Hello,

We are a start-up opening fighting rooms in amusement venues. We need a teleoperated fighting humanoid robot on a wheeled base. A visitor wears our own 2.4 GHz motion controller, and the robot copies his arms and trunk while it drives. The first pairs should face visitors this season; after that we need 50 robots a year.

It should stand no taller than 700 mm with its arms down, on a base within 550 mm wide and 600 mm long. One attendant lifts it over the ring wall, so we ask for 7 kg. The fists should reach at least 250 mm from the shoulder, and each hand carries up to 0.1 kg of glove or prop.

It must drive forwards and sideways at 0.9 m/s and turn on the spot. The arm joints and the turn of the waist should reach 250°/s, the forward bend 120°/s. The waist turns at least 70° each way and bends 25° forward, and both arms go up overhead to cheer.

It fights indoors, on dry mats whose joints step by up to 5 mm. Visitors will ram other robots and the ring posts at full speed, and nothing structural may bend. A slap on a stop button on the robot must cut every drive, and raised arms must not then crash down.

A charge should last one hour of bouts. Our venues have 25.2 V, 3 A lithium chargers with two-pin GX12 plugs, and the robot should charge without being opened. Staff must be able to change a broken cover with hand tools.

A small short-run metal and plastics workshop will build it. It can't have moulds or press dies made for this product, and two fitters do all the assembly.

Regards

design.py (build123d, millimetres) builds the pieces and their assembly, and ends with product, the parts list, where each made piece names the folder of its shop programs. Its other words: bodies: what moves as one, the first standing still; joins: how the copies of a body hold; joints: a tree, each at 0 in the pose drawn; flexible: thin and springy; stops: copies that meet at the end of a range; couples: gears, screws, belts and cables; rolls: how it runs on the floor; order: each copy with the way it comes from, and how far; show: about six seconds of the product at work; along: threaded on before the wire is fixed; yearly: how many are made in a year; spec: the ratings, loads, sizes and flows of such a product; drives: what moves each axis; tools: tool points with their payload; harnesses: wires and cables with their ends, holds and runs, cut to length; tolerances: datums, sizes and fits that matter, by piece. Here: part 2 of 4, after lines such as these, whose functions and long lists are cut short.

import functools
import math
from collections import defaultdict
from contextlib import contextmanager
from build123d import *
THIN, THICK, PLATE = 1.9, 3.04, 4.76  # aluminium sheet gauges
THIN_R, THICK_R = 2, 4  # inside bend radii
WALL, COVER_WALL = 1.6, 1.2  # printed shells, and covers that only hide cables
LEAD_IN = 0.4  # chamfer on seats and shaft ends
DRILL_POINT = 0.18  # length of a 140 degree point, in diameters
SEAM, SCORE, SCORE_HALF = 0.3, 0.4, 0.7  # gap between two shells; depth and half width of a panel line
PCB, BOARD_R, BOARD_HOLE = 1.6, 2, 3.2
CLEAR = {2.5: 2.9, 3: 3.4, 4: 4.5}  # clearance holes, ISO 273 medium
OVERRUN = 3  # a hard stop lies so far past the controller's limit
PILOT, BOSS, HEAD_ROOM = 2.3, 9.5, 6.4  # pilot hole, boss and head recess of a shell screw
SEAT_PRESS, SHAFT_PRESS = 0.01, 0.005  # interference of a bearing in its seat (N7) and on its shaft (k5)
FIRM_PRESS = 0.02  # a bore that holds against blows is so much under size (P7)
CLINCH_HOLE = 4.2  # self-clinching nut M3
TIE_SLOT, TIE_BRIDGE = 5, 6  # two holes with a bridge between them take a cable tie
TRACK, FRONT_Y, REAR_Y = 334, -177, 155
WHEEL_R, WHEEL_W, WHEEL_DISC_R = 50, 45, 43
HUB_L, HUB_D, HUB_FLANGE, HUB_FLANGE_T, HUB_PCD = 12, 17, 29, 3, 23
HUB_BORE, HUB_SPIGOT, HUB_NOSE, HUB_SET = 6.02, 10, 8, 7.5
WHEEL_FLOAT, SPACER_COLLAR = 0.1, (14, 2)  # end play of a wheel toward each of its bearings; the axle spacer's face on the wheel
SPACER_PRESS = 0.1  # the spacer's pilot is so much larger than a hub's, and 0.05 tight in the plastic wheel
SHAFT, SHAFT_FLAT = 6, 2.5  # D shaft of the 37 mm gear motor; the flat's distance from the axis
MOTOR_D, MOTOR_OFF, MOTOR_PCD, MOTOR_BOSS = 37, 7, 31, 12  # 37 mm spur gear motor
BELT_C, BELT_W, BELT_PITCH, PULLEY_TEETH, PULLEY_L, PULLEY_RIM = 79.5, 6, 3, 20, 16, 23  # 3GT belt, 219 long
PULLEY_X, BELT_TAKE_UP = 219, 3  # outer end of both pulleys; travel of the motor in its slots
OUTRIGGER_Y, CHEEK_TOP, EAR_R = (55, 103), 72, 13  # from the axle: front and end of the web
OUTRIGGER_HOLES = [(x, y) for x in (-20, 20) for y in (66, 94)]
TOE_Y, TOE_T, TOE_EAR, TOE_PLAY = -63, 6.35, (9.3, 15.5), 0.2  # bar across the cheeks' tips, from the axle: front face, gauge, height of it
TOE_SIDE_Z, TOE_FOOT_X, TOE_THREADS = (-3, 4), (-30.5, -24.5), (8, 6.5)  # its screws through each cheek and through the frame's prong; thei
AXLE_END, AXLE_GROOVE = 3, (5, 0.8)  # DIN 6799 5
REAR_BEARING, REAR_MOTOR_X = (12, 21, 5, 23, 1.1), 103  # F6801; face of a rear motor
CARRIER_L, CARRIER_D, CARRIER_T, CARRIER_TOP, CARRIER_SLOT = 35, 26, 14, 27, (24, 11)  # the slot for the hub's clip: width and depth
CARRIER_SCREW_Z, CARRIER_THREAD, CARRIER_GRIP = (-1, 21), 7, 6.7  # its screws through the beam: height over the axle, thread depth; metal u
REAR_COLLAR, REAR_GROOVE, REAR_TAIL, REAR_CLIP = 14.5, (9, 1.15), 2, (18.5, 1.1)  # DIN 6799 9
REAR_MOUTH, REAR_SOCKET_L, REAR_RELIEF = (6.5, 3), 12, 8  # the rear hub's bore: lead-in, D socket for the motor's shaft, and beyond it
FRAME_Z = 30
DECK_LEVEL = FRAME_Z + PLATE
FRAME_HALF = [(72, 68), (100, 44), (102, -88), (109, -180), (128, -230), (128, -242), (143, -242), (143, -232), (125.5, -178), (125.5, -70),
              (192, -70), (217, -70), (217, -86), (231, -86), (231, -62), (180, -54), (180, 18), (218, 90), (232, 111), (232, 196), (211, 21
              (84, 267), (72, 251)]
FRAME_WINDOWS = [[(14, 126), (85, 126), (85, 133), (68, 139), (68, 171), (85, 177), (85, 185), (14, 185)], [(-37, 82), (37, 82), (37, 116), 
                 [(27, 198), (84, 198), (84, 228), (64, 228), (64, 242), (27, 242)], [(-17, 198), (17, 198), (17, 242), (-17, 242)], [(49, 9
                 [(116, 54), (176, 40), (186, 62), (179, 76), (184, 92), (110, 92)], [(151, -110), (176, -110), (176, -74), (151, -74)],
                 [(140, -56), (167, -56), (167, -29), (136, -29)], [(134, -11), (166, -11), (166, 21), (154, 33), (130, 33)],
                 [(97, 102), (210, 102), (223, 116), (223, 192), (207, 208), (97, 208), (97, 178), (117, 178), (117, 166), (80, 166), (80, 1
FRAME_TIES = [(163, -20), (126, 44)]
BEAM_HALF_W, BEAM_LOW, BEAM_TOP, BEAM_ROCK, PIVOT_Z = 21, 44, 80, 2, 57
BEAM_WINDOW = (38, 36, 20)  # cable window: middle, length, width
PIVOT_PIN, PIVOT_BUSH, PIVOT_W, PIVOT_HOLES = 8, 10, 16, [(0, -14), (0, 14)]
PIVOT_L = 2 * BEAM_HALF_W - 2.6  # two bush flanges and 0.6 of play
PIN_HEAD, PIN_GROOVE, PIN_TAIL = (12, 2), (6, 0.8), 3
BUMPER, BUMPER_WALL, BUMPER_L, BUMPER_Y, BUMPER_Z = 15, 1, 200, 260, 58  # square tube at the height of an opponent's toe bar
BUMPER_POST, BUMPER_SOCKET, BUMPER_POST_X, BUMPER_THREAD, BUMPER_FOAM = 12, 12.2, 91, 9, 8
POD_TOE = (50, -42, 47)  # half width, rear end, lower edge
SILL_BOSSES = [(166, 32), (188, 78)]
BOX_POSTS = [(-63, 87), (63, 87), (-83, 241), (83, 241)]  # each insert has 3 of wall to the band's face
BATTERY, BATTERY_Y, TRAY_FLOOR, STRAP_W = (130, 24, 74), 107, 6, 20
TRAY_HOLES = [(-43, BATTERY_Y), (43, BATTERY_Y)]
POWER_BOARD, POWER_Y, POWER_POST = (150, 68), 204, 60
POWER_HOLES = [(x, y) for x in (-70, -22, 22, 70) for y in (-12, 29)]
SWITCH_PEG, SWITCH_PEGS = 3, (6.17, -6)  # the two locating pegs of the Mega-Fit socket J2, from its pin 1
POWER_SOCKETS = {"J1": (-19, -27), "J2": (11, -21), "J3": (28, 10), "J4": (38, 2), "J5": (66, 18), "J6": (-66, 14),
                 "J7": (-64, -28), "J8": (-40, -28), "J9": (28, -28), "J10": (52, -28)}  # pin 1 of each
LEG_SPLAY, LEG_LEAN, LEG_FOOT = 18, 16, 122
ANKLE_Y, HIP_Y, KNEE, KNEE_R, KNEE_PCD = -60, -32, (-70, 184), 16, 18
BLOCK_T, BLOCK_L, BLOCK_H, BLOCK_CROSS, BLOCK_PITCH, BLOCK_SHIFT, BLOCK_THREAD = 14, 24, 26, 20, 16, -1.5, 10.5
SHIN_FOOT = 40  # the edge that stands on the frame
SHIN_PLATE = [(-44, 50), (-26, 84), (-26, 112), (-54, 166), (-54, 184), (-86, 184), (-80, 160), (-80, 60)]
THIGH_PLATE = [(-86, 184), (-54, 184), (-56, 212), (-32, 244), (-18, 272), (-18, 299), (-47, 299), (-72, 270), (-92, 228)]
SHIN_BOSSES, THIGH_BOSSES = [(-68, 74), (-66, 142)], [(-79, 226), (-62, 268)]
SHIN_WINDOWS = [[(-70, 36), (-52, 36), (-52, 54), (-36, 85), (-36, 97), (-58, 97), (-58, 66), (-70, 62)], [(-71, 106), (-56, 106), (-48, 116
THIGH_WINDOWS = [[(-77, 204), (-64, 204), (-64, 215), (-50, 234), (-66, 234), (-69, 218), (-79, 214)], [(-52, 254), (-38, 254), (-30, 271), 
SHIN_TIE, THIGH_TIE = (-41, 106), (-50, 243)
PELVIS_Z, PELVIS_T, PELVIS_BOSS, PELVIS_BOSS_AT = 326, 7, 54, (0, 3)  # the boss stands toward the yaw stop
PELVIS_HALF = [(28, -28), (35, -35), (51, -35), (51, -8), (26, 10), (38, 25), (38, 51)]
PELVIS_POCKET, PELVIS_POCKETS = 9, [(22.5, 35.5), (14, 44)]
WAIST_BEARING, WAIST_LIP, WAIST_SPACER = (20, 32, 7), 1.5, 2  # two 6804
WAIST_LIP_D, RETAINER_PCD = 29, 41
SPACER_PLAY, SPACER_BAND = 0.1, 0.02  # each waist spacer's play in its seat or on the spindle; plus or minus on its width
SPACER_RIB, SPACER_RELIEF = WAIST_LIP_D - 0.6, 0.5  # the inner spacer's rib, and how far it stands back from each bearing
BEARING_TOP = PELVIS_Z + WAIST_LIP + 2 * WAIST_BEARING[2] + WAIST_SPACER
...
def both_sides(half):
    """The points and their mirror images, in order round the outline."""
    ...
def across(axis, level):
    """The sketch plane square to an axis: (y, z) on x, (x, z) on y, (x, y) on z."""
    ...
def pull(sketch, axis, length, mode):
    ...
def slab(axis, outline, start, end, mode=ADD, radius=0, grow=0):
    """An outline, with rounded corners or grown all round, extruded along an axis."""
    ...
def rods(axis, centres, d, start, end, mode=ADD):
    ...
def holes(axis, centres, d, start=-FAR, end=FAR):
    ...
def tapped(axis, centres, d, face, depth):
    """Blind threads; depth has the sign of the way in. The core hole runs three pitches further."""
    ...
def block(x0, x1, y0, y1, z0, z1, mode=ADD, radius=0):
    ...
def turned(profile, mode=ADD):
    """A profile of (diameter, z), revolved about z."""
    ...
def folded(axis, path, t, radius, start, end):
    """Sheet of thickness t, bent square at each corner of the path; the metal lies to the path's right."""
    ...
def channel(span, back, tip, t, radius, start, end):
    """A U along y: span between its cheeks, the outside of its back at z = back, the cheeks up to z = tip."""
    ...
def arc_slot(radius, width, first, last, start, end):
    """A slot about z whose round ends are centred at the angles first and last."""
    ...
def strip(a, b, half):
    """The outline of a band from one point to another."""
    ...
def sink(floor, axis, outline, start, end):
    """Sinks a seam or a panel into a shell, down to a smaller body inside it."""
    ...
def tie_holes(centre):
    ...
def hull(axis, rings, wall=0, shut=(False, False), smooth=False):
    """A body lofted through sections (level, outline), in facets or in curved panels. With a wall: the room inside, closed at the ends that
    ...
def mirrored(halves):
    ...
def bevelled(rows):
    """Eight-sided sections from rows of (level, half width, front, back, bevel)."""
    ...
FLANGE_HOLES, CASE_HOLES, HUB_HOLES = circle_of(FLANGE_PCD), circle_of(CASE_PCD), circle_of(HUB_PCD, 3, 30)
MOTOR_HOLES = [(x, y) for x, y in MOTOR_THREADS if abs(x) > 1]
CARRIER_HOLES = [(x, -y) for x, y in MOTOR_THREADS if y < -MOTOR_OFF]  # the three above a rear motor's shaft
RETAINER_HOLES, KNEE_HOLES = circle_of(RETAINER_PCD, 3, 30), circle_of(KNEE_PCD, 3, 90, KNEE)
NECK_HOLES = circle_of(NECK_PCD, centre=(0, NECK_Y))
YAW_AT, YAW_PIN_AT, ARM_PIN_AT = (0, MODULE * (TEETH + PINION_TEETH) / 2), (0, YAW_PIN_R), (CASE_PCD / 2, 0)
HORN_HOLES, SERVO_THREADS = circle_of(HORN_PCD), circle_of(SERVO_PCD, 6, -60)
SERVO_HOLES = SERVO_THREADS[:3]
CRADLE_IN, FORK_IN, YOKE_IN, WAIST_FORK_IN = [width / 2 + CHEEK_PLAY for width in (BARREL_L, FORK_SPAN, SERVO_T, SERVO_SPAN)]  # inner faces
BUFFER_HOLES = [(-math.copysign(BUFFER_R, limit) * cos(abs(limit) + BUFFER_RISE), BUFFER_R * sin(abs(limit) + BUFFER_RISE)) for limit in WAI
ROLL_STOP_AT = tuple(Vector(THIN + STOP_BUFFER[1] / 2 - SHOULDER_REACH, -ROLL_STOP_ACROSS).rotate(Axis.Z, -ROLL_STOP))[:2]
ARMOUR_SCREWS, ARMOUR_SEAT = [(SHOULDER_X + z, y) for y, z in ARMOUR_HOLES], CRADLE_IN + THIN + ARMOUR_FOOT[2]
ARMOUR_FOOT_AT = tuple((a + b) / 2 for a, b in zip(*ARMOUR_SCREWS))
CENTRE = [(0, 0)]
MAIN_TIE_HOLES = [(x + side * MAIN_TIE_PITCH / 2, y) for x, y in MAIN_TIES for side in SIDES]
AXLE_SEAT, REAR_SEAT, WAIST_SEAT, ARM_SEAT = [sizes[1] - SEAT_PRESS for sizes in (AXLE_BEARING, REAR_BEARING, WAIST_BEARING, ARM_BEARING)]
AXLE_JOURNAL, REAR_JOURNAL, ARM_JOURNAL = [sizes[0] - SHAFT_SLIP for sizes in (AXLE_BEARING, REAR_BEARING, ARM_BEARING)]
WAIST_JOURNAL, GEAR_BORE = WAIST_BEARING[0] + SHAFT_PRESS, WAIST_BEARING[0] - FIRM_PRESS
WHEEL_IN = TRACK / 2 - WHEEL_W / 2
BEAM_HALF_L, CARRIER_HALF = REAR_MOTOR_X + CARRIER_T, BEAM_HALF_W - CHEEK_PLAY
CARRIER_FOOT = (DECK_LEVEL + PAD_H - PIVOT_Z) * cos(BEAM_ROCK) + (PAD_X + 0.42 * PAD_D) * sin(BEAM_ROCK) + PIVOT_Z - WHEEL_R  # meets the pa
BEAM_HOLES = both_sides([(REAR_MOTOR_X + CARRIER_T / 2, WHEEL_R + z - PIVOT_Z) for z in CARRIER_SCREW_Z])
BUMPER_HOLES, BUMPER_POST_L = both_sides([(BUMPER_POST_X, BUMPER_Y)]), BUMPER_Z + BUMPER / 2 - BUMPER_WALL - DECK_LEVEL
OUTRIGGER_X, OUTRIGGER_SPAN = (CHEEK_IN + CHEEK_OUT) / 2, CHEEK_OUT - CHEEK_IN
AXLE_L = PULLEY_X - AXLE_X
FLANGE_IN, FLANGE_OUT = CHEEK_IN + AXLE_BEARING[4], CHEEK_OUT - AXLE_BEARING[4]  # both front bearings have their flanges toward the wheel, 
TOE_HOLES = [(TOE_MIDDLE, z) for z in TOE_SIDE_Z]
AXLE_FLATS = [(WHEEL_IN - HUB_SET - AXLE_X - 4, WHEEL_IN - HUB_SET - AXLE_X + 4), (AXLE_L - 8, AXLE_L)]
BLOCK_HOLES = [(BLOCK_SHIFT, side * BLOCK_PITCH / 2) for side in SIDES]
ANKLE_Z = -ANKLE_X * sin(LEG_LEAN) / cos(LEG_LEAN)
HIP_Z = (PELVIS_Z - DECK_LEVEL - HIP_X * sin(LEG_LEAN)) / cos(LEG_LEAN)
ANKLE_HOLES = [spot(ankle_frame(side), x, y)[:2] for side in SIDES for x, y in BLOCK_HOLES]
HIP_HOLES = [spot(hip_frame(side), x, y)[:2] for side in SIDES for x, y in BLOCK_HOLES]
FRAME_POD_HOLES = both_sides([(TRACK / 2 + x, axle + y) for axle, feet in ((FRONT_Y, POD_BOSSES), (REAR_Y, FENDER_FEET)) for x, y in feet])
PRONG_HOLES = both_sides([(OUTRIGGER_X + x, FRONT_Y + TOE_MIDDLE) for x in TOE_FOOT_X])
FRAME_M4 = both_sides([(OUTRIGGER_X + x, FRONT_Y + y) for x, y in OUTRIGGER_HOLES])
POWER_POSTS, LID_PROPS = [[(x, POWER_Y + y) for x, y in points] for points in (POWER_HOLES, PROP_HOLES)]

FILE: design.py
@functools.cache
def torso_shell():
    seat, floor = TORSO_TOP + THIN, CHEST_RINGS[0][0]
    screws = both_sides([COLLAR_SCREW, NAPE_SCREW])
    ears = both_sides([(CORE_EAR, CORE_Z)])
    core = [(x, CORE_Z + z) for x, z in both_sides(CORE_HALF)]
    half, front, back = WAIST_OPENING
    notches = [[(side * COLLAR_SCREW[0] + x, seat + z) for x, z in both_sides([(4, 4), (10, 12)])] for side in SIDES]
    with BuildPart() as room:
        add(hull("z", mirrored(CHEST_RINGS), WALL, (True, True)))
        add(hull("z", mirrored(BIB_POCKET)))
        holes("z", screws, 13, seat, FAR)
        for notch in notches:
            slab("y", notch, -FAR, COLLAR_SCREW[1] + WALL, CUT, grow=WALL)
        holes("y", ears, BOSS - 1, -FAR, CORE_SEAT)
        for x, z in FLANK_SCREWS:  # bosses that stand on the floor
            block(x - 5, x + 5, -FAR, FAR, 0, z + 5, CUT)
        for x, y, z in HIT_SEATS.values():
            holes("y", [(x, z)], HIT_D + 1, y, math.copysign(FAR, y))
    with BuildPart() as shell:
        add(hull("z", mirrored(CHEST_RINGS)))
        for side, notch in zip(SIDES, notches):  # a seam under each breast plate, and a notch in which the collar screw shows
            sink(hull("z", mirrored(CHEST_RINGS), SCORE), "y", strip((side * 26, 438), (side * 84, 463), SCORE_HALF), -FAR, SHOULDER_Y)
            slab("y", notch, -FAR, COLLAR_SCREW[1], CUT)
        add(hull("z", mirrored(BIB_RINGS)))
        slab("y", core, -89, -80, grow=3)  # bezel round the core
        add(room.part, mode=CUT)
        block(-half, half, front, back, floor - 1, floor + 4, CUT, 6)
        slab("y", core, -FAR, CORE_SEAT, CUT, grow=0.25)
        holes("x", [(SHOULDER_Y, SHOULDER_Z)], BARREL_D + 2)
        holes("z", [(0, NECK_Y)], NECK_D + 1, seat, FAR)
        holes("z", screws, CLEAR[3], seat, FAR)
        holes("z", screws, 9, seat + 4, FAR)
        holes("y", ears, PILOT, CORE_SEAT - 8.5, CORE_SEAT)
        for side in SIDES:  # the arm's lead leaves under the shoulder
            slab("x", [(SHOULDER_Y + y, z) for y, z in [(-7, 410), (42, 410), (42, 443), (-7, 443)]], side * 64.5, side * 100, CUT, 4)
    return shell.part


def make_chest():
    with BuildPart() as chest:
        add(torso_shell())
        block(-FAR, FAR, -FAR, SHOULDER_Y, 0, FAR, KEEP)
        holes("y", FLANK_SCREWS, PILOT, SHOULDER_Y - 10, SHOULDER_Y)
    return chest.part


def make_back_shell():
    with BuildPart() as back:
        add(torso_shell())
        block(-FAR, FAR, SHOULDER_Y, FAR, 0, FAR, KEEP)
        holes("y", FLANK_SCREWS, CLEAR[3])
        holes("y", FLANK_SCREWS, HEAD_ROOM + 0.4, SHOULDER_Y + 3, FAR)
        for k in range(5):  # vents over the main board
            for side in SIDES:
                slab("y", [(side * 32 + x, 457.5 + 7 * k + z) for x, z in both_sides([(16, -1.5), (16, 1.5)])], 50, FAR, CUT, 1)
    return back.part


def make_core_lens():
    core = both_sides(CORE_HALF)
    rings = [(-93, [(x * 0.5, z * 0.66) for x, z in core]), (-88, core), (CORE_SEAT + 2, core)]
    with BuildPart() as lens:
        add(hull("y", rings))
        slab("y", both_sides([(CORE_EAR + 5, -6), (CORE_EAR + 5, 6)]), CORE_SEAT, CORE_SEAT + 2, radius=3)
        slab("y", core, -87, 0, CUT, grow=-1.6)
        holes("y", both_sides([(CORE_EAR, 0)]), CLEAR[3])
    return lens.part


def make_helmet():
    rings = [(z, both_sides([(0, front), (0.66 * half, front + 0.2 * half), (half, front + 0.62 * half), (half, back - 0.5 * half), (0.5 * half, back)])) for z, half, front, back in HELMET_ROWS]
    face, cross = both_sides(FACE_HALF), TORSO_TOP + THIN + NECK_CROSS
    with BuildPart() as fin:
        slab("y", FIN, -2, 2, radius=1.5)
        slab("y", FIN, -3, -1, CUT, grow=-4)
    swept = fin.part.moved(Pos(*FIN_ROOT) * Rot(Z=FIN_SWEEP))
    with BuildPart() as room:
        add(hull("z", rings, WALL, (True, True), smooth=True))
        slab("y", face, -FAR, FACE_SEAT + 3, CUT, radius=1, grow=WALL)
        holes("z", [(0, NECK_Y)], NECK_D + 6, 0, cross + 7)  # socket for the neck, on a web from chin to nape
        block(-5, 5, -FAR, FAR, 0, cross + 6, CUT)
    with BuildPart() as crest:  # raised plate on the forehead
        add(hull("z", rings, -1, smooth=True))
        slab("y", both_sides([(18, 570), (26, 590), (19, 602)]), -FAR, NECK_Y, KEEP)
    with BuildPart() as helmet:
        add(hull("z", rings, smooth=True))
        add(crest.part)
        add([swept, swept.mirror(Plane.YZ)])
        add(hull("z", [(z, both_sides([(0, tip), (half, tip + 0.3 * half), (half, -30)])) for z, tip, half in ((549, -51, 2), (571, -56, 26), (576, -50, 25))]))  # brow
        for side in SIDES:  # temple ridges
            slab("x", [(-41, 572), (-38, 594), (-28, 601), (-6, 597), (-6, 572)], side * 30, side * 37.5, radius=2)
        add(room.part, mode=CUT)
        slab("y", face, -FAR, FACE_SEAT, CUT)
        holes("z", [(0, NECK_Y)], NECK_D + 0.3, 0, cross + 12)
        holes("y", [(0, cross)], CLEAR[3], NECK_Y, FAR)  # cross screw into the neck
        holes("y", [(0, cross)], HEAD_ROOM, NECK_Y + NECK_D / 2 + 3, FAR)
        holes("y", [(0, FACE_SCREW_Z)], CLEAR[3], FACE_SEAT - 1, 0)
        holes("y", [(0, FACE_SCREW_Z)], 7, 0, FAR)  # way for the face's screw
        for z in (562, 574, 586):  # slots through which the printer's supports are broken out
            slab("y", both_sides([(16, z - 3.5), (16, z + 3.5)]), 0, FAR, CUT, 2)
    return helmet.part


def make_mask():
    rings = [(z, both_sides([(0, nose), (6, nose + 3), (30, cheek), (30, FACE_SEAT)])) for z, nose, cheek in ((514, -41, -29), (536, -46, -35), (541, -49, -36), (570, -47, -39))]
    with BuildPart() as face:
        add(hull("z", rings))
        slab("y", both_sides(FACE_HALF), -FAR, 0, KEEP, grow=-0.25)
        for side in SIDES:
            slab("y", [(side * x, z) for x, z in EYE], -FAR, 0, CUT)
        slab("y", both_sides([(7, 529), (9, 531)]), -FAR, -39, CUT)  # mouth
        holes("y", [(0, FACE_SCREW_Z)], PILOT, FACE_SEAT - 9, FACE_SEAT)
    return face.part


@functools.cache
def make_left_pauldron():
    def rings(low):
        return [(x, [(front, low), (back, low), (back, top - 14), (back - 12, top), (front + 6, top), (front, top - 9)]) for x, front, back, top in PAULDRON_ROWS]

    seat, inner, tilt = ARMOUR_SEAT + THICK, PAULDRON_ROWS[0][0], Rot(X=PAULDRON_TILT)
    with BuildPart() as stand:  # three bosses on the armour plate, with ribs between them and on toward the outer edge
        rods("z", ARMOUR_BOSSES, BOSS - 1, seat, 100)
        for a, b in zip(ARMOUR_BOSSES, ARMOUR_BOSSES[1:] + ARMOUR_BOSSES[:1]):
            slab("z", strip(a, b, WALL / 2), seat + 4, 100)
        x, y = ARMOUR_BOSSES[-1]
        slab("y", [(x, seat + 4), (x + 4, seat + 4), (166, 76), (166, 100), (x, 100)], y - WALL / 2, y + WALL / 2)
    with BuildPart() as ways:
        rods("z", ARMOUR_BOSSES, PILOT, seat, seat + 11.5)
        rods("z", ARMOUR_SCREWS, HEAD_ROOM, seat, 100)
    with BuildPart() as pauldron:
        add(hull("x", rings(10)))
        sink(hull("x", rings(0), SCORE), "y", strip((inner, 0), (inner, FAR), 3), -FAR, FAR)  # step round the inner rim
        rods("y", [(150, 46), (150, 57)], 4, -42, -30)  # two studs on the front face
        add(hull("x", rings(0), PAULDRON_WALL, (True, False)), mode=CUT)
        for hem, end in zip(PAULDRON_HEMS, (-FAR, FAR)):
            slab("y", [*hem, (200, hem[-1][1]), (200, 0), (hem[0][0], 0)], 0, end, CUT)
        add(stand.part.moved(tilt) & hull("x", rings(0), PAULDRON_WALL / 2))
        add(ways.part.moved(tilt), mode=CUT)
    return pauldron.part


def make_right_pauldron():
    return mirror(make_left_pauldron(), Plane.YZ)


@functools.cache
def make_left_guard():
    seat, (y, z), saddle = CRADLE_IN + THIN, GUARD_HOLE, GUARD_SADDLE[1]
    with BuildPart() as guard:
        slab("z", [*GUARD_SECTION, *[(u - GUARD_T, v) for u, v in reversed(GUARD_SECTION)]], -130, 20)
        slab("x", GUARD_OUTLINE, 0, FAR, KEEP, 2)
        slab("y", GUARD_LIP, 38, 38 + GUARD_T)  # lip under the forearm, out to the point
        slab("x", [(y - 5, z - 5), (y + 5.5, z - 5), (y + 5.5, z + 5), (y + 0.5, z + 5), (y - 5, z)], seat, 37.5, radius=1.5)  # foot on the cradle's cheek
        slab("z", [(14, -6), (37, -6), (37, 6), (35.5, 26), (32, 39), (18, 39), (12, 14)], saddle - 2, saddle + 2)  # saddle on the wrist's housing
        rods("x", [GUARD_SADDLE], BOSS, 14, 37)
        holes("z", CENTRE, BARREL_D)
        for at, head in zip((GUARD_HOLE, GUARD_SADDLE), (seat + GUARD_SEATS[0], BARREL_D / 2 + GUARD_SEATS[1])):
            holes("x", [at], CLEAR[3])
            holes("x", [at], HEAD_ROOM, head, FAR)
    return guard.part


def make_right_guard():
    return mirror(make_left_guard(), Plane.YZ)


def make_palm():
    rings = bevelled(PALM_ROWS)
    _, _, under, back, _ = PALM_ROWS[2]
    with BuildPart() as room:
        add(hull("z", rings, PALM_WALL))
        add(hull("y", [(back - 2, both_sides([(16, 17), (18, 48)])), (back + 2.5, both_sides([(12, 22), (14, 45)]))]))  # under the plate on the back
        block(-FAR, FAR, -FAR, FAR, 0, PALM_FLOOR, CUT)
        block(-FAR, FAR, back - 4, FAR, 49, FAR, CUT)  # seat of the fingers' tongue
        holes("y", THUMB_SCREWS, BOSS - 1, -FAR, under + 10)
    with BuildPart() as palm:
        add(hull("z", rings))
        add(hull("y", [(back - 1, both_sides([(19, 12), (21, 52)])), (back + 5, both_sides([(13, 20), (16, 48)]))]))  # plate on the back of the hand
        slab("z", rings[1][1], 10, 14, grow=1)  # cuff
        slab("x", [(-4, 17), (12, 17), (12, 58), (-4, 58)], -28, 28, radius=2)  # panel on each side
        slab("x", [(-17, 22), (-12, 22), (-12, 33), (-17, 33)], -27.6, 27.6, radius=2)  # catch under it
        add(room.part, mode=CUT)
        holes("z", FLANGE_HOLES, WRIST_SLEEVE[1] + 0.1, 0, PALM_FLOOR)
        holes("z", CENTRE, SPIGOT + 0.2, 0, SPIGOT_H + 0.5)
        holes("y", FINGER_SCREWS, CLEAR[3], 0, FAR)
        holes("y", FINGER_SCREWS, HEAD_ROOM, back - 1.5, FAR)
        holes("y", THUMB_SCREWS, PILOT, -FAR, under + 8.5)
    return palm.part


def make_fingers():
    end, seat = PALM_ROWS[-1][0], PALM_ROWS[2][3] - 4
    with BuildPart() as finger:
        for a, b in zip(FINGER_JOINTS, FINGER_JOINTS[1:]):
            slab("x", strip(a, b, FINGER_R - 1), 0.8 - FINGER_W / 2, FINGER_W / 2 - 0.8)
        rods("x", FINGER_JOINTS[1:], 2 * FINGER_R - 0.6, -FINGER_W / 2, FINGER_W / 2)
        rods("x", FINGER_JOINTS[:1], 2 * FINGER_R + 2, -FINGER_W / 2, FINGER_W / 2)
        for side in SIDES:  # sunk pin ends
            holes("x", FINGER_JOINTS[:3], 3.5, side * (FINGER_W / 2 - 0.6), side * FAR)
        for outline, half in ((FINGER_ROOT, FINGER_W / 2 - 0.8), (FINGER_WEB, 2)):
            slab("x", [(y, end + z) for y, z in outline], -half, half)
    with BuildPart() as fingers:
        slab("z", bevelled(PALM_ROWS)[-1][1], end, end + 3)
        block(-17, 17, seat - 9, seat, end - 12, end)  # tongue
        with GridLocations(FINGER_PITCH, 0, 4, 1):
            add(finger.part)
        holes("y", FINGER_SCREWS, PILOT, 0, seat)
    return fingers.part


def make_thumb():
    """Folded across the palm; its seat is z = 0."""
    screws = [(x, 0) for x, _ in THUMB_SCREWS]
    with BuildPart() as thumb:
        slab("y", [(-21, 0), (22, 0), (24, 7), (18, 12), (2, 11), (0, 9), (-2, 10), (-16, 8)], -8, 8, radius=1)
        holes("z", screws, CLEAR[3])
        holes("z", screws, HEAD_ROOM, 3, FAR)
    return thumb.part


def make_cable_bush():
    """Keeps the trunk off the edges of the spindle's bore."""
    with BuildPart() as bush:
        turned([(11.5, -5), (SPINDLE_BORE - 0.2, -5), (SPINDLE_BORE - 0.2, 0), (SPINDLE_BORE + 1.6, 0), (SPINDLE_BORE + 1.6, 3), (11.5, 3)])
        fillet(bush.edges().filter_by(GeomType.CIRCLE).group_by(Axis.Z)[-1].sort_by(SortBy.RADIUS)[0], 2)
    return bush.part


def make_battery_tray():
    x, y = BATTERY[0] / 2 + 0.4, BATTERY[1] / 2 + 0.4
    screws = [(u, 0) for u, _ in TRAY_HOLES]
    with BuildPart() as tray:
        block(-x - 2, x + 2, -y - 2, y + 2, 0, 18, radius=2)
        block(-x, x, -y, y, TRAY_FLOOR, FAR, CUT)
        block(-STRAP_W / 2 - 1, STRAP_W / 2 + 1, -FAR, FAR, 0, 2, CUT)  # the strap passes under the floor
        for side in SIDES:
            block(-STRAP_W / 2 - 1, STRAP_W / 2 + 1, side * BATTERY[1] / 2, side * FAR, 0, FAR, CUT)
            for start, end in ((15, 36), (50, 61)):
                block(side * start, side * end, -9, 9, 0, FAR, CUT, 3)
        holes("z", screws, CLEAR[3])
        holes("z", screws, HEAD_ROOM, 3, FAR)
    return tray.part


# ================================================================ laser-cut and folded pieces
def make_base_frame():
    with BuildPart() as frame:
        slab("z", both_sides(FRAME_HALF), 0, PLATE, radius=4)
        for side in SIDES:
            for window in FRAME_WINDOWS:
                slab("z", [(side * x, y) for x, y in window], 0, PLATE, CUT, 4)
        rods("z", FRAME_POD_HOLES, BOSS + 1, 0, PLATE)  # lugs under the pods' feet
        holes("z", FRAME_POD_HOLES + PRONG_HOLES + both_sides(SILL_BOSSES) + BOX_POSTS + POWER_POSTS, CLEAR[3])
        holes("z", ANKLE_HOLES + BUMPER_HOLES + [(x, REAR_Y + y) for x, y in PIVOT_HOLES], CLEAR[4])
        holes("z", [hole for tie in both_sides(FRAME_TIES) for hole in tie_holes(tie)], TIE_SLOT)
        holes("z", FRAME_M4, 4)
        holes("z", TRAY_HOLES, 3)
    return frame.part


def make_outrigger():
    """Carries a front wheel on the x axis and its motor behind it, and backs the toe bar. The motor slides in slots to tighten the belt."""
    start, end = OUTRIGGER_Y
    back, top = FRAME_Z - THICK - WHEEL_R, CHEEK_TOP - WHEEL_R
    step_y, step_z = TOE_Y + TOE_T, TOE_EAR[0] - SEAM  # the bar's ear lies against this step
    ram = [(step_y, TOE_EAR[1]), (step_y, step_z), (TOE_Y - 2, step_z), (TOE_Y - 2, -8), (-EAR_R, -EAR_R)]
    with BuildPart() as outrigger:
        channel(OUTRIGGER_SPAN, back, top, THICK, THICK_R, start, end)
        for side in SIDES:
            x0, x1 = side * OUTRIGGER_SPAN / 2, side * (OUTRIGGER_SPAN / 2 + THICK)
            slab("x", [(start, -EAR_R), (start, top), (start - 12, EAR_R + 2), (0, EAR_R), *ram], x0, x1)
            slab("x", [(step_y + 7, -1), (-15, -5), (-15, 6), (step_y + 7, 7)], x0, x1, CUT, 3)
        holes("x", TOE_HOLES, CLEAR[3])
        holes("x", CENTRE, AXLE_SEAT)
        holes("z", OUTRIGGER_HOLES, CLEAR[4])
        block(-12, 12, start + 8, end - 8, -FAR, FAR, CUT, 4)
        with BuildSketch(Plane.YZ):
            with Locations(*[(BELT_C + x, -y) for x, y in MOTOR_HOLES]):
                SlotCenterToCenter(BELT_TAKE_UP, CLEAR[3])
            with Locations((BELT_C, top)):
                SlotCenterToCenter(2 * top, MOTOR_BOSS + BELT_TAKE_UP + 0.2, rotation=90)
        extrude(amount=FAR, both=True, mode=CUT)
    return outrigger.part


def make_toe_bar():
    """Ties an outrigger's cheeks together and stands on the frame's prong, which takes a blow from the side. Its ears locate the pod both ways."""
    half, foot, (low, top) = OUTRIGGER_SPAN / 2, DECK_LEVEL - WHEEL_R, TOE_EAR
    outer, inner = [TRACK / 2 - OUTRIGGER_X + side * (POD_TOE[0] - WALL - TOE_PLAY) for side in SIDES]
    with BuildPart() as bar:
        slab("z", [(inner, top), (inner, low), (-half, low), (-half, foot), (-21, foot), (-19, 4), (22, 8), (22, -7), (half, -7), (half, low), (outer, low), (outer, top)], 0, TOE_T)
        for side in SIDES:
            tapped("x", [(z, TOE_T / 2) for z in TOE_SIDE_Z], 3, side * half, -side * TOE_THREADS[0])
        tapped("y", [(x, TOE_T / 2) for x in TOE_FOOT_X], 3, foot, TOE_THREADS[1])
    return bar.part


def make_rocking_beam():
    """Joins both wheel carriers and rocks about the y axis."""
    top, low = BEAM_TOP - PIVOT_Z, BEAM_LOW - PIVOT_Z
    x, length, width = BEAM_WINDOW
    with BuildPart() as beam:
        folded("x", [(BEAM_HALF_W, low), (BEAM_HALF_W, top), (-BEAM_HALF_W, top), (-BEAM_HALF_W, low)], THIN, THIN_R, -BEAM_HALF_L, BEAM_HALF_L)
        holes("y", CENTRE, PIVOT_PIN)
        holes("y", BEAM_HOLES, CLEAR[4])
        for side in SIDES:
            for start, end in ((x - length / 2, x + length / 2), (x + length / 2 + 8, REAR_MOTOR_X - 3)):
                block(side * start, side * end, -width / 2, width / 2, 0, FAR, CUT, 5)
                slab("y", [(side * start, -6), (side * end, -6), (side * end, 14), (side * start, 14)], -FAR, FAR, CUT, 5)
    return beam.part


def make_bumper_strip():
    with BuildPart() as strip:
        block(-BUMPER_L / 2, BUMPER_L / 2, -BUMPER / 2, BUMPER / 2, 0, BUMPER_FOAM, radius=2)
    return strip.part


def block_screws(y, z):
    return [(y + side * BLOCK_PITCH / 2, z) for side in SIDES]


def make_shin_plate():
    with BuildPart() as plate:
        foot = [(ANKLE_Y - side * SHIN_FOOT / 2, PLATE * sin(LEG_LEAN) / cos(LEG_LEAN)) for side in SIDES]
        slab("z", foot + SHIN_PLATE, 0, PLATE, radius=3)
        rods("z", [KNEE], 2 * KNEE_R + 1, 0, PLATE)
        holes("z", block_screws(ANKLE_Y, ANKLE_Z + BLOCK_CROSS), CLEAR[4])
        holes("z", KNEE_HOLES, 4)
        holes("z", SHIN_BOSSES, CLEAR[4])
        for window in SHIN_WINDOWS:
            slab("z", window, 0, PLATE, CUT, 3)
        holes("z", tie_holes(SHIN_TIE), TIE_SLOT)
    return plate.part

def make_thigh_plate():
    with BuildPart() as plate:
        slab("z", THIGH_PLATE, 0, PLATE, radius=3)
        rods("z", [KNEE], 2 * KNEE_R + 1, 0, PLATE)
        holes("z", block_screws(HIP_Y, HIP_Z - BLOCK_CROSS) + KNEE_HOLES + THIGH_BOSSES, CLEAR[4])
        for window in THIGH_WINDOWS:
            slab("z", window, 0, PLATE, CUT, 3)
        holes("z", tie_holes(THIGH_TIE), TIE_SLOT)
    return plate.part


def make_retainer():
    with BuildPart() as ring:
        rods("z", [PELVIS_BOSS_AT], PELVIS_BOSS, 0, THIN)
        holes("z", CENTRE, WAIST_LIP_D)
        holes("z", RETAINER_HOLES, CLEAR[3])
        holes("z", [YAW_PIN_AT], YAW_PIN[0] + 0.2)
    return ring.part


def make_servo_plate():
    with BuildPart() as plate:
        slab("z", both_sides([(30, 20), (30, 50), (16, 56)]), 0, THIN, radius=3)
        holes("z", [YAW_AT], FLANGE_D + 2)
        holes("z", circle_of(CASE_PCD, centre=YAW_AT), CLEAR[2.5])
        holes("z", SERVO_POSTS, CLEAR[3])
    return plate.part


def make_waist_yoke():
    """Stands on the spindle and holds the pitch servo, whose axis is x. The fork's buffers land on the top edges of its cheeks."""
    back, neck = SPINDLE_TOP - WAIST_Z, SERVO_T / 2 - THICK_R - 3
    half, start, end = YOKE_TAB
    with BuildPart() as yoke:
        channel(2 * YOKE_IN, back, YOKE_TOP, THICK, THICK_R, -YOKE_W / 2, YOKE_W / 2)
        block(-neck, neck, 0, end, back, back + THICK)
        block(-half, half, start, end, back, back + THICK, radius=3)
        holes("x", CENTRE, HORN_D + 1)
        holes("x", [(y, -x) for x, y in SERVO_HOLES], CLEAR[3])
        slab("x", both_sides([(13, -39), (13, -26)]), -FAR, FAR, CUT, 5)
        holes("z", SPINDLE_HOLES, CLEAR[3])
        holes("z", CENTRE, SPINDLE_BORE + 2)
        holes("z", ABDOMEN_HOLES, CLINCH_HOLE)
    return yoke.part


def make_waist_fork():
    """Drawn with its back down."""
    with BuildPart() as fork:
        channel(2 * WAIST_FORK_IN, WAIST_Z - TORSO_Z, 0, THICK, THICK_R, -WAIST_FORK_W / 2, WAIST_FORK_W / 2)
        for side in SIDES:
            slab("x", [(-y, -z) for y, z in WAIST_CHEEK], side * WAIST_FORK_IN, side * (WAIST_FORK_IN + THICK), radius=6)
        holes("x", CENTRE, SPIGOT + 0.2)  # a mandrel centres it on the horns while the screws are tightened
        holes("x", HORN_HOLES, CLEAR[4])
        holes("x", [(-y, -z) for y, z in BUFFER_HOLES], BUFFER[0])
        holes("z", WAIST_FORK_HOLES, CLINCH_HOLE)
    return fork.part


def torso_plate(side):
    web, foot = TORSO_HALF - THICK, TORSO_Z + THICK
    section = [(side * x, z) for x, z in [(2, foot), (web, foot), (web, TORSO_TOP), (TORSO_WING, TORSO_TOP)]]
    with BuildPart() as plate:
        folded("y", section[::side], THICK, THICK_R, *TORSO_PLATE_Y)
        holes("x", [(SHOULDER_Y, SHOULDER_Z)], FLANGE_D + 1)
        slab("z", [(0, -14), (side * 14, -14), (side * 33, -36), (0, -36)], 0, TORSO_TOP, CUT)
        holes("x", circle_of(CASE_PCD, centre=(SHOULDER_Y, SHOULDER_Z)), CLEAR[2.5])
        holes("z", [hole for hole in WAIST_FORK_HOLES if side * hole[0] > 0], CLEAR[3])
        holes("z", [hole for hole in DECK_HOLES + both_sides([NAPE_SCREW]) if side * hole[0] > 0], 3)
    return plate.part


def make_left_torso_plate():
    return torso_plate(1)


def make_right_torso_plate():
    return torso_plate(-1)


def make_torso_deck():
    """Ties the torso plates together; its aprons carry the light board and the main board."""
    (front, front_half, front_low), (back, back_half, back_low) = DECK_FRONT, DECK_BACK
    with BuildPart() as deck:
        slab("z", both_sides(DECK_HALF), TORSO_TOP, TORSO_TOP + THIN, radius=3)
        folded("x", [(0, TORSO_TOP), (front, TORSO_TOP), (front, front_low)], THIN, THIN_R, -front_half, front_half)
        folded("x", [(back, back_low), (back, TORSO_TOP), (0, TORSO_TOP)], THIN, THIN_R, -back_half, back_half)
        slab("y", both_sides([(DECK_TIE[0] + 8, back_low), (DECK_TIE[0] + 8, back_low + DECK_ARM)]), back, back + THIN, radius=3)
        holes("y", both_sides([(DECK_TIE[0] + side * SHOULDER_TIE[0], DECK_TIE[1]) for side in SIDES]), 3)
        for window in DECK_WINDOWS:
            block(*window, 0, FAR, CUT, 4)
        slab("y", both_sides(APRON_WINDOW), 0, FAR, CUT, 4)
        holes("z", DECK_HOLES + NECK_HOLES + both_sides([NAPE_SCREW]), CLEAR[3])
        holes("z", both_sides([COLLAR_SCREW]), CLINCH_HOLE)
        holes("y", [(x, MAIN_Z + z) for x, z in MAIN_HOLES], CLINCH_HOLE, 0, FAR)
        holes("y", [(x, LIGHT_Z + z) for x, z in LIGHT_HOLES], CLINCH_HOLE, -FAR, 0)
    return deck.part


def cradle_blank():
    """Holds the case of a roll or elbow actuator, whose axis is x. Its back bolts to a hub or to the next actuator."""
    with BuildPart() as cradle:
        channel(2 * CRADLE_IN, -CRADLE_REACH, -7, THIN, THIN_R, -BARREL_D / 2, BARREL_D / 2)
        slab("x", both_sides([(BARREL_D / 2, -FAR), (BARREL_D / 2, -7)]), -FAR, FAR, KEEP, 4)
        holes("x", CENTRE, FLANGE_D + 1)
        holes("x", CASE_HOLES[2:], CLEAR[2.5])
    return cradle.part


def make_shoulder_cradle():
    y, z = ROLL_STOP_AT
    with BuildPart() as cradle:
        add(cradle_blank())
        for side in SIDES:  # ears for the roll stop's rod
            slab("x", [(-15, z - 16), (y - ROLL_EAR / 2, z - 4), (y - ROLL_EAR / 2, z + 4), (-15, z + 8)], side * CRADLE_IN, side * (CRADLE_IN + THIN), radius=3)
        holes("x", [ROLL_STOP_AT], CLEAR[3])
        holes("x", ARMOUR_HOLES, CLINCH_HOLE)
        holes("z", FLANGE_HOLES, CLEAR[3])
        holes("z", CENTRE, SPIGOT + 0.2)
    return cradle.part


def make_elbow_cradle():
    with BuildPart() as cradle:
        add(cradle_blank())
        holes("x", [GUARD_HOLE, ELBOW_STUD], CLINCH_HOLE)
        holes("z", CASE_HOLES, CLEAR[2.5])
        holes("z", CENTRE, FLANGE_D + 1)
    return cradle.part


def fork_blank(reach):
    """Spans both flanges of an actuator, whose axis is x."""
    with BuildPart() as fork:
        channel(2 * FORK_IN, -reach, 0, THIN, THIN_R, -BARREL_D / 2, BARREL_D / 2)
        for side in SIDES:
            rods("x", CENTRE, BARREL_D, side * FORK_IN, side * (FORK_IN + THIN))
        holes("x", FLANGE_HOLES, CLEAR[3])
        holes("x", CENTRE, SPIGOT + 0.2)  # a mandrel centres it on the flanges while the screws are tightened
        holes("x", CASE_HOLES, 3)  # a key reaches the case screws through these
    return fork.part


def make_shoulder_fork():
    with BuildPart() as fork:
        add(fork_blank(SHOULDER_REACH))
        holes("x", both_sides([SHOULDER_TIE]), 3)
        holes("z", CASE_HOLES, CLEAR[2.5])
        holes("z", CENTRE, FLANGE_D + 1)
    return fork.part


def make_elbow_fork():
    stud = math.degrees(math.atan2(ELBOW_STUD[0], -ELBOW_STUD[1])) + OVERRUN
    root, tip = [(-r * sin(stud) - CLINCH_HOLE / 2 * cos(stud), r * cos(stud) - CLINCH_HOLE / 2 * sin(stud)) for r in (10, math.hypot(*ELBOW_STUD) + 2)]
    with BuildPart() as fork:
        add(fork_blank(ELBOW_REACH))
        for side in SIDES:  # the point of the elbow stops the forearm's studs
            slab("x", [root, tip, (-BARREL_D / 2, tip[1]), (-BARREL_D / 2, 0)], side * FORK_IN, side * (FORK_IN + THIN))
        holes("z", FLANGE_HOLES, CLEAR[3])
        holes("z", CENTRE, SPIGOT + 0.2)
        holes("x", both_sides([ELBOW_TIE]), 3)
    return fork.part


def make_armour_plate():
    """Reaches out from the shoulder cradle under the pauldron, which stands on it at three points."""
    with BuildPart() as plate:
        slab("z", ARMOUR_PLATE, 0, THICK, radius=3)
        holes("z", ARMOUR_SCREWS + ARMOUR_BOSSES, CLEAR[3])
    return plate.part


def make_wrist_plate():
    x, y = WRIST_PLATE[0] / 2, WRIST_PLATE[1] / 2
    with BuildPart() as plate:
        block(-x, x, -y, y, 0, THIN, radius=6)
        holes("z", FLANGE_HOLES, CLEAR[3])
    return plate.part


def stop_disc(axis):
    """Clamped between a joint's hub and the next link; the ends of its slot meet the housing's dowel."""
    low, high = ARM_RANGE[axis]
    past = OVERRUN - math.degrees(ARM_PIN_PLAY / CASE_PCD)
    with BuildPart() as disc:
        rods("z", CENTRE, BARREL_D, 0, THIN)
        holes("z", CENTRE, SPIGOT + 0.2)
        holes("z", FLANGE_HOLES, CLEAR[3])
        arc_slot(CASE_PCD / 2, ARM_PIN[0] + ARM_PIN_PLAY, low - past, high + past, 0, THIN)
    return disc.part


def make_pitch_stop_disc():
    return stop_disc("pitch")


def make_twist_stop_disc():
    return stop_disc("twist")


def make_wrist_stop_disc():
    return stop_disc("wrist")


# ================================================================ milled pieces
def make_leg_block():
    """Joins a leg plate to the frame or to the pelvis, at the leg's lean."""
    half, lean = BLOCK_T / 2 / cos(LEG_LEAN), BLOCK_H * sin(LEG_LEAN) / cos(LEG_LEAN)
    with BuildPart() as leg_block:
        slab("y", [(-half, 0), (half, 0), (half - lean, BLOCK_H), (-half - lean, BLOCK_H)], -BLOCK_L / 2, BLOCK_L / 2, radius=1)
        tapped("z", BLOCK_HOLES, 4, 0, BLOCK_THREAD)
        with BuildSketch(Plane.YZ.rotated((0, -LEG_LEAN, 0))):
            with Locations(*block_screws(0, BLOCK_CROSS)):
                Circle(4 / 2)
        extrude(amount=BLOCK_T, both=True, mode=CUT)
    return leg_block.part


def make_wheel_carrier():
    """Holds a rear wheel's two bearings; the motor is screwed to its back, z = 0, and its two feet land on the stop pads."""
    width, depth = CARRIER_SLOT
    with BuildPart() as carrier:
        with BuildSketch() as wall:
            Polygon(*both_sides([(CARRIER_HALF, CARRIER_FOOT), (CARRIER_HALF, CARRIER_TOP)]), align=None)
            Circle(CARRIER_D / 2)
            fillet(wall.vertices().group_by(Axis.Y)[0].sort_by(Axis.X)[1:3], 6)
        extrude(amount=CARRIER_T)
        rods("z", CENTRE, CARRIER_D, CARRIER_T, CARRIER_L)
        with BuildSketch():
            with Locations((0, -width / 2)):
                SlotCenterToCenter(width, width, rotation=90)
        extrude(amount=depth, mode=CUT)
        turned(solid([(REAR_SEAT + 2 * LEAD_IN, depth), (REAR_SEAT, depth + LEAD_IN), (REAR_SEAT, CARRIER_L - LEAD_IN), (REAR_SEAT + 2 * LEAD_IN, CARRIER_L)]), CUT)
        holes("z", CARRIER_HOLES, CLEAR[3])  # a mandrel in the bearings centres the motor's shaft while these screws are tightened
        holes("z", CARRIER_HOLES, HEAD_ROOM, CARRIER_GRIP, FAR)
        for side in SIDES:
            tapped("x", [(y, CARRIER_T / 2) for y in CARRIER_SCREW_Z], 4, side * CARRIER_HALF, -side * CARRIER_THREAD)
    return carrier.part


def make_pivot_block():
    foot, half = DECK_LEVEL - PIVOT_Z, PIVOT_W / 2
    with BuildPart() as pivot:
        slab("y", both_sides([(half, foot), (half, 4), (4, half)]), -PIVOT_L / 2, PIVOT_L / 2, radius=1)
        holes("y", CENTRE, PIVOT_BUSH)
        tapped("z", PIVOT_HOLES, 4, foot, 9.5)
    return pivot.part


def make_pelvis_housing():
    top = BEARING_TOP - PELVIS_Z
    with BuildPart() as housing:
        slab("z", both_sides(PELVIS_HALF), 0, PELVIS_T, radius=6)
        rods("z", [PELVIS_BOSS_AT], PELVIS_BOSS, 0, top)
        holes("z", CENTRE, WAIST_LIP_D)
        turned([(0, WAIST_LIP), (WAIST_SEAT, WAIST_LIP), (WAIST_SEAT, top - LEAD_IN), (WAIST_SEAT + 2 * LEAD_IN, top), (0, top)], CUT)
        holes("z", HIP_HOLES, CLEAR[4])
        holes("z", both_sides(PELVIS_POCKETS), PELVIS_POCKET)
        holes("z", SERVO_POSTS, 3)
        holes("z", [YAW_AT], AXLE_SEAT)  # the pinion's bearing, which fixes the gears' centre distance
        holes("z", [YAW_PIN_AT], YAW_PIN[0] - FIRM_PRESS)
        tapped("z", RETAINER_HOLES, 3, top, -7)
        for side in SIDES:
            for x, y in PELVIS_SCREWS.values():
                tapped("x", [(y, PELVIS_T / 2)], 3, side * x, -side * 6.5)
    return housing.part


# ================================================================ sawn pieces
def make_bumper():
    posts = both_sides([(BUMPER_POST_X, 0)])
    with BuildPart() as bumper:
        Box(BUMPER_L, BUMPER, BUMPER)
        Box(BUMPER_L, BUMPER - 2 * BUMPER_WALL, BUMPER - 2 * BUMPER_WALL, mode=CUT)
        holes("z", posts, BUMPER_SOCKET, -FAR, 0)  # the posts reach up to its top wall
        holes("z", posts, CLEAR[4])
    return bumper.part


def make_armour_foot():
    with BuildPart() as foot:
        with Locations(ARMOUR_FOOT_AT):
            Box(*ARMOUR_FOOT)
        holes("z", ARMOUR_SCREWS, CLEAR[3])
    return foot.part


def make_bumper_post():
    with BuildPart() as post:
        rods("z", CENTRE, BUMPER_POST, 0, BUMPER_POST_L)
        tapped("z", CENTRE, 4, 0, BUMPER_THREAD)
        tapped("z", CENTRE, 4, BUMPER_POST_L, -BUMPER_THREAD)
    return post.part


# ================================================================ turned pieces; profiles are (diameter, z)
HOUSING_OUTSIDE = [(BARREL_D - 2 * LEAD_IN, 0), (BARREL_D, LEAD_IN), (BARREL_D, HOUSING_L - LEAD_IN), (BARREL_D - 2 * LEAD_IN, HOUSING_L)]
ARM_BEARING_Z = HOUSING_L - ARM_BEARING[2]  # from the actuator's face
HOUSING_INSIDE = [(HOUSING_MOUTH, 0), (HOUSING_MOUTH, ARM_BEARING_Z), (ARM_SEAT, ARM_BEARING_Z), (ARM_SEAT, HOUSING_L - LEAD_IN), (ARM_SEAT + LEAD_IN, HOUSING_L)]
COLLAR_L, HUB_FACE = ARM_BEARING_Z - BEARING_FLOAT - FLANGE_H, JOINT_HUB_L - THIN
JOINT_HUB = [(SPIGOT - 0.85, -SPIGOT_H), (SPIGOT - 0.05, LEAD_IN - SPIGOT_H), (SPIGOT - 0.05, 0), (JOINT_HUB_COLLAR, 0), (JOINT_HUB_COLLAR, COLLAR_L),
             (ARM_JOURNAL, COLLAR_L), (ARM_JOURNAL, HUB_FACE - LEAD_IN), (ARM_JOURNAL - 2 * LEAD_IN, HUB_FACE),
             (SPIGOT - 0.05, HUB_FACE), (SPIGOT - 0.05, JOINT_HUB_L + SPIGOT_H - LEAD_IN), (SPIGOT - 0.85, JOINT_HUB_L + SPIGOT_H)]
WHEEL_PILOT = [(HUB_SPIGOT - 0.85, -2), (HUB_SPIGOT - 0.05, LEAD_IN - 2), (HUB_SPIGOT - 0.05, 0)]
WHEEL_HUB = [*WHEEL_PILOT, (HUB_FLANGE, 0), (HUB_FLANGE, HUB_FLANGE_T), (HUB_D, HUB_FLANGE_T), (HUB_D, HUB_L), (HUB_NOSE, HUB_L), (HUB_NOSE, WHEEL_IN - FLANGE_IN - WHEEL_FLOAT)]
AXLE_SPACER = [*[(d + SPACER_PRESS, z) for d, z in WHEEL_PILOT], (SPACER_COLLAR[0], 0), SPACER_COLLAR, (HUB_NOSE, SPACER_COLLAR[1]),
               (HUB_NOSE, FLANGE_OUT - WHEEL_IN - WHEEL_W - WHEEL_FLOAT)]
REAR_FLANGES = REAR_MOTOR_X + CARRIER_L + REAR_BEARING[4], REAR_MOTOR_X + CARRIER_SLOT[1] - REAR_BEARING[4]  # x of the bearings' outer faces
REAR_SHOULDER, REAR_CLIP_Z = WHEEL_IN - REAR_FLANGES[0], WHEEL_IN - REAR_FLANGES[1] + WHEEL_FLOAT
REAR_HUB_L = REAR_CLIP_Z + REAR_GROOVE[1] + REAR_TAIL
REAR_HUB = [*WHEEL_HUB[:5], (REAR_COLLAR, HUB_FLANGE_T), (REAR_COLLAR, REAR_SHOULDER), (REAR_JOURNAL, REAR_SHOULDER), (REAR_JOURNAL, REAR_HUB_L - LEAD_IN),
            (REAR_JOURNAL - 2 * LEAD_IN, REAR_HUB_L)]
REAR_SOCKET, REAR_FLAT = (REAR_HUB_L - REAR_MOUTH[1] - REAR_SOCKET_L, REAR_HUB_L - REAR_MOUTH[1]), SHAFT_FLAT + (HUB_BORE - SHAFT) / 2
AXLE = [(SHAFT - 2 * LEAD_IN, -AXLE_END), (AXLE_JOURNAL, LEAD_IN - AXLE_END), (AXLE_JOURNAL, AXLE_L - LEAD_IN), (SHAFT - 2 * LEAD_IN, AXLE_L)]
PIN_GRIP = 2 * (BEAM_HALF_W + THIN) + 0.6
PIN = [(PIN_HEAD[0] - 2 * LEAD_IN, -PIN_HEAD[1]), (PIN_HEAD[0], LEAD_IN - PIN_HEAD[1]), (PIN_HEAD[0], 0), (PIVOT_PIN - 0.04, 0),
       (PIVOT_PIN - 0.04, PIN_GRIP + PIN_TAIL - LEAD_IN), (PIVOT_PIN - 0.84, PIN_GRIP + PIN_TAIL)]
SPINDLE_L = SPINDLE_TOP - SPINDLE_END
GEAR_L = PELVIS_Z + WAIST_LIP - GEAR_Z
CLIP_Z, KEY_Z, KEY_X = GEAR_Z - CLIP_GROOVE[1] - SPINDLE_END, GEAR_Z + GEAR_L / 2 - SPINDLE_END, WAIST_BEARING[0] / 2 - KEY_SEAT
SPINDLE = [(WAIST_BEARING[0] - 1.04, 0), (WAIST_BEARING[0] - 0.04, 0.5), (WAIST_BEARING[0] - 0.04, CLIP_Z + 0.1), (WAIST_JOURNAL, CLIP_Z + CLIP_T),
           (WAIST_JOURNAL, BEARING_TOP - SPINDLE_END), (SPINDLE_NECK, BEARING_TOP - SPINDLE_END), (SPINDLE_NECK, SPINDLE_L - SPINDLE_FLANGE_T), (SPINDLE_FLANGE, SPINDLE_L - SPINDLE_FLANGE_T),
           (SPINDLE_FLANGE, SPINDLE_L - LEAD_IN), (SPINDLE_FLANGE - 2 * LEAD_IN, SPINDLE_L)]
NECK = [(NECK_FOOT, 0), (NECK_FOOT, NECK_FOOT_T), (NECK_D, NECK_FOOT_T), (NECK_D, NECK_L - 1), (NECK_D - 2, NECK_L)]
GEAR_D, PINION_D = MODULE * (TEETH + 2), MODULE * (PINION_TEETH + 2)
GEAR_BOSS = [(GEAR_HUB, 0), (GEAR_HUB, GEAR_L - GEAR_NOSE[1]), (GEAR_NOSE[0], GEAR_L - GEAR_NOSE[1]), (GEAR_NOSE[0], GEAR_L)]
GEAR_INSIDE, GEAR_HOLES = [(GEAR_BORE, 0), (GEAR_BORE, GEAR_L - LEAD_IN), (GEAR_BORE + 2 * LEAD_IN, GEAR_L)], circle_of(GEAR_PCD, 10, 18)
PINION_JOURNAL = [(AXLE_JOURNAL, GEAR_W), (AXLE_JOURNAL, GEAR_W + PINION_STUB - LEAD_IN), (AXLE_JOURNAL - 2 * LEAD_IN, GEAR_W + PINION_STUB)]
SPACER_D, SPACER_BORE = WAIST_BEARING[1] - SPACER_PLAY, WAIST_BEARING[0] + SPACER_PLAY
INNER_SPACER = [(SPINDLE_NECK, 0), (SPINDLE_NECK, SPACER_RELIEF), (SPACER_RIB, SPACER_RELIEF), (SPACER_RIB, WAIST_SPACER - SPACER_RELIEF),
                (SPINDLE_NECK, WAIST_SPACER - SPACER_RELIEF), (SPINDLE_NECK, WAIST_SPACER)]


def solid(profile):
    return [(0, profile[0][1]), *profile, (0, profile[-1][1])]


def groove(d, width, z):
    turned([(d, z), (FAR, z), (FAR, z + width), (d, z + width)], CUT)


def drilled(d, face, depth):
    """A blind hole on the axis; depth has the sign of the way in."""
    turned([(0, face), (d, face), (d, face + depth), (0, face + depth + math.copysign(DRILL_POINT * d, depth))], CUT)


def make_bearing_housing():
    with BuildPart() as housing:
        turned([*HOUSING_OUTSIDE, *reversed(HOUSING_INSIDE)])
        holes("z", CASE_HOLES, CLEAR[2.5])
        holes("z", CASE_HOLES, HOUSING_SINK[0], HOUSING_L - HOUSING_SINK[1], FAR)
        holes("z", [ARM_PIN_AT], ARM_PIN[0] - SEAT_PRESS)
        holes("y", [(0, HOUSING_THREAD_Z)], 3)  # at the wrist, the guard is screwed to one of these
    return housing.part


def make_joint_hub():
    with BuildPart() as hub:
        turned(solid(JOINT_HUB))
        holes("z", FLANGE_HOLES, CLEAR[3])
    return hub.part


def make_wheel_hub():
    with BuildPart() as hub:
        turned(solid(WHEEL_HUB))
        holes("z", CENTRE, HUB_BORE)
        holes("z", HUB_HOLES, CLEAR[3])
        holes("y", [(0, HUB_SET)], 4, 0, FAR)
    return hub.part


def make_rear_hub():
    """Runs in the carrier's two bearings. The motor's shaft slides in its D socket and gives it torque only."""
    with BuildPart() as hub:
        turned(solid(REAR_HUB))
        groove(*REAR_GROOVE, REAR_CLIP_Z)
        with BuildSketch():
            Circle(HUB_BORE / 2)
            split(bisect_by=Plane.XZ.offset(-REAR_FLAT))
        extrude(amount=REAR_HUB_L, mode=CUT)
        drilled(REAR_RELIEF, REAR_HUB[0][1], REAR_SOCKET[0] - REAR_HUB[0][1])
        drilled(REAR_MOUTH[0], REAR_HUB_L, -REAR_MOUTH[1])
        holes("z", HUB_HOLES, CLEAR[3])
    return hub.part


def make_axle_spacer():
    """Centres a front wheel's outer end on its axle, and passes its thrust to the outer bearing."""
    with BuildPart() as spacer:
        turned(solid(AXLE_SPACER))
        holes("z", CENTRE, HUB_BORE)
    return spacer.part


def make_front_axle():
    with BuildPart() as axle:
        turned(solid(AXLE))
        groove(*AXLE_GROOVE, -AXLE_GROOVE[1])
        for start, end in AXLE_FLATS:
            block(-SHAFT, SHAFT, SHAFT_FLAT, SHAFT, start, end, CUT)
    return axle.part


def make_pivot_pin():
    with BuildPart() as pin:
        turned(solid(PIN))
        groove(*PIN_GROOVE, PIN_GRIP)  # DIN 6799 6
    return pin.part


def make_waist_spindle():
    with BuildPart() as spindle:
        turned(solid(SPINDLE))
        holes("z", CENTRE, SPINDLE_BORE)
        groove(*CLIP_GROOVE, CLIP_Z)
        holes("z", SPINDLE_HOLES, 3)
        arc_slot(YAW_NOTCH_R, YAW_NOTCH_W, *YAW_NOTCH, SPINDLE_L - SPINDLE_FLANGE_T, SPINDLE_L)
        block(-FAR, FAR, -FAR, -SPINDLE_FLAT, 0, FAR, CUT)
        with BuildSketch(across("x", KEY_X)):
            with Locations((0, KEY_Z)):
                SlotOverall(KEY[1], KEY[0], rotation=90)
        extrude(amount=KEY[0], mode=CUT)
    return spindle.part


def make_bearing_spacer():
    with BuildPart() as spacer:
        rods("z", CENTRE, SPACER_D, 0, WAIST_SPACER)
        holes("z", CENTRE, WAIST_LIP_D)
    return spacer.part


def make_inner_spacer():
    """Backs the upper inner ring against the lower one, so that no pressing force crosses the balls.
    Its rib centres it in the outer spacer until the spindle is in."""
    with BuildPart() as spacer:
        turned(solid(INNER_SPACER))
        holes("z", CENTRE, SPACER_BORE)
    return spacer.part


def make_neck_post():
    with BuildPart() as post:
        turned(solid(NECK))
        drilled(NECK_BORE[0], 0, NECK_BORE[1])
        holes("z", circle_of(NECK_PCD), 3)
        holes("y", [(0, NECK_CROSS)], 3)
    return post.part


def teeth(count, start, end):
    """Involute teeth of 20 degrees, one of them on +x."""
    pitch_r = MODULE * count / 2
    base, root, tip = pitch_r * cos(20), pitch_r - 1.25 * MODULE, pitch_r + MODULE

    def involute(r):
        angle = math.acos(min(base / r, 1))
        return math.degrees(math.tan(angle) - angle)

    def flank(r, middle, side):
        angle = middle + side * (90 / count - math.degrees(BACKLASH / 2 / pitch_r) + involute(pitch_r) - involute(r))
        return r * cos(angle), r * sin(angle)

    with BuildSketch(Plane.XY.offset(start)) as sketch:
        with BuildLine():
            for k in range(count):
                middle, following = 360 * k / count, 360 * (k + 1) / count
                for side in SIDES:
                    ThreePointArc(*[flank(r, middle, side) for r in (root, pitch_r, tip)])
                Line(flank(tip, middle, -1), flank(tip, middle, 1))
                Line(flank(root, middle, 1), flank(root, following, -1))
        make_face()
    pull(sketch.sketch, "z", end - start, ADD)


def make_spindle_gear():
    """Pressed on the spindle over a key, between the lower bearing and a circlip."""
    with BuildPart() as gear:
        teeth(TEETH, GEAR_HUB_L, GEAR_HUB_L + GEAR_W)
        turned(solid(GEAR_BOSS))
        turned(solid(GEAR_INSIDE), CUT)
        block(0, WAIST_BEARING[0] / 2 + KEYWAY, -KEY[0] / 2, KEY[0] / 2, 0, GEAR_L, CUT)
        holes("z", GEAR_HOLES, GEAR_HOLE)
    return gear.part


def make_servo_gear():
    with BuildPart() as gear:
        teeth(PINION_TEETH, 0, GEAR_W)
        turned(solid(PINION_JOURNAL))
        holes("z", FLANGE_HOLES, CLEAR[3])
        holes("z", FLANGE_HOLES, HEAD_ROOM, GEAR_W - GEAR_SINK, FAR)
        rods("z", CENTRE, SPIGOT - 0.05, -SPIGOT_H, 0)
    return gear.part


# ================================================================ circuit boards
def bare_board(size, screws):
    with BuildPart() as board:
        block(-size[0] / 2, size[0] / 2, -size[1] / 2, size[1] / 2, 0, PCB, radius=BOARD_R)
        holes("z", screws, BOARD_HOLE)
    return board.part


def make_power_board():
    x, y = POWER_SOCKETS["J2"]
    with BuildPart() as board:
        add(bare_board(POWER_BOARD, POWER_HOLES))
        holes("z", [(x + u, y + v) for u, v in both_sides([SWITCH_PEGS])], SWITCH_PEG)
    return board.part


def make_main_board():
    return bare_board(MAIN_BOARD, MAIN_HOLES + MAIN_TIE_HOLES)


def make_light_board():
    return bare_board(LIGHT_BOARD, LIGHT_HOLES)
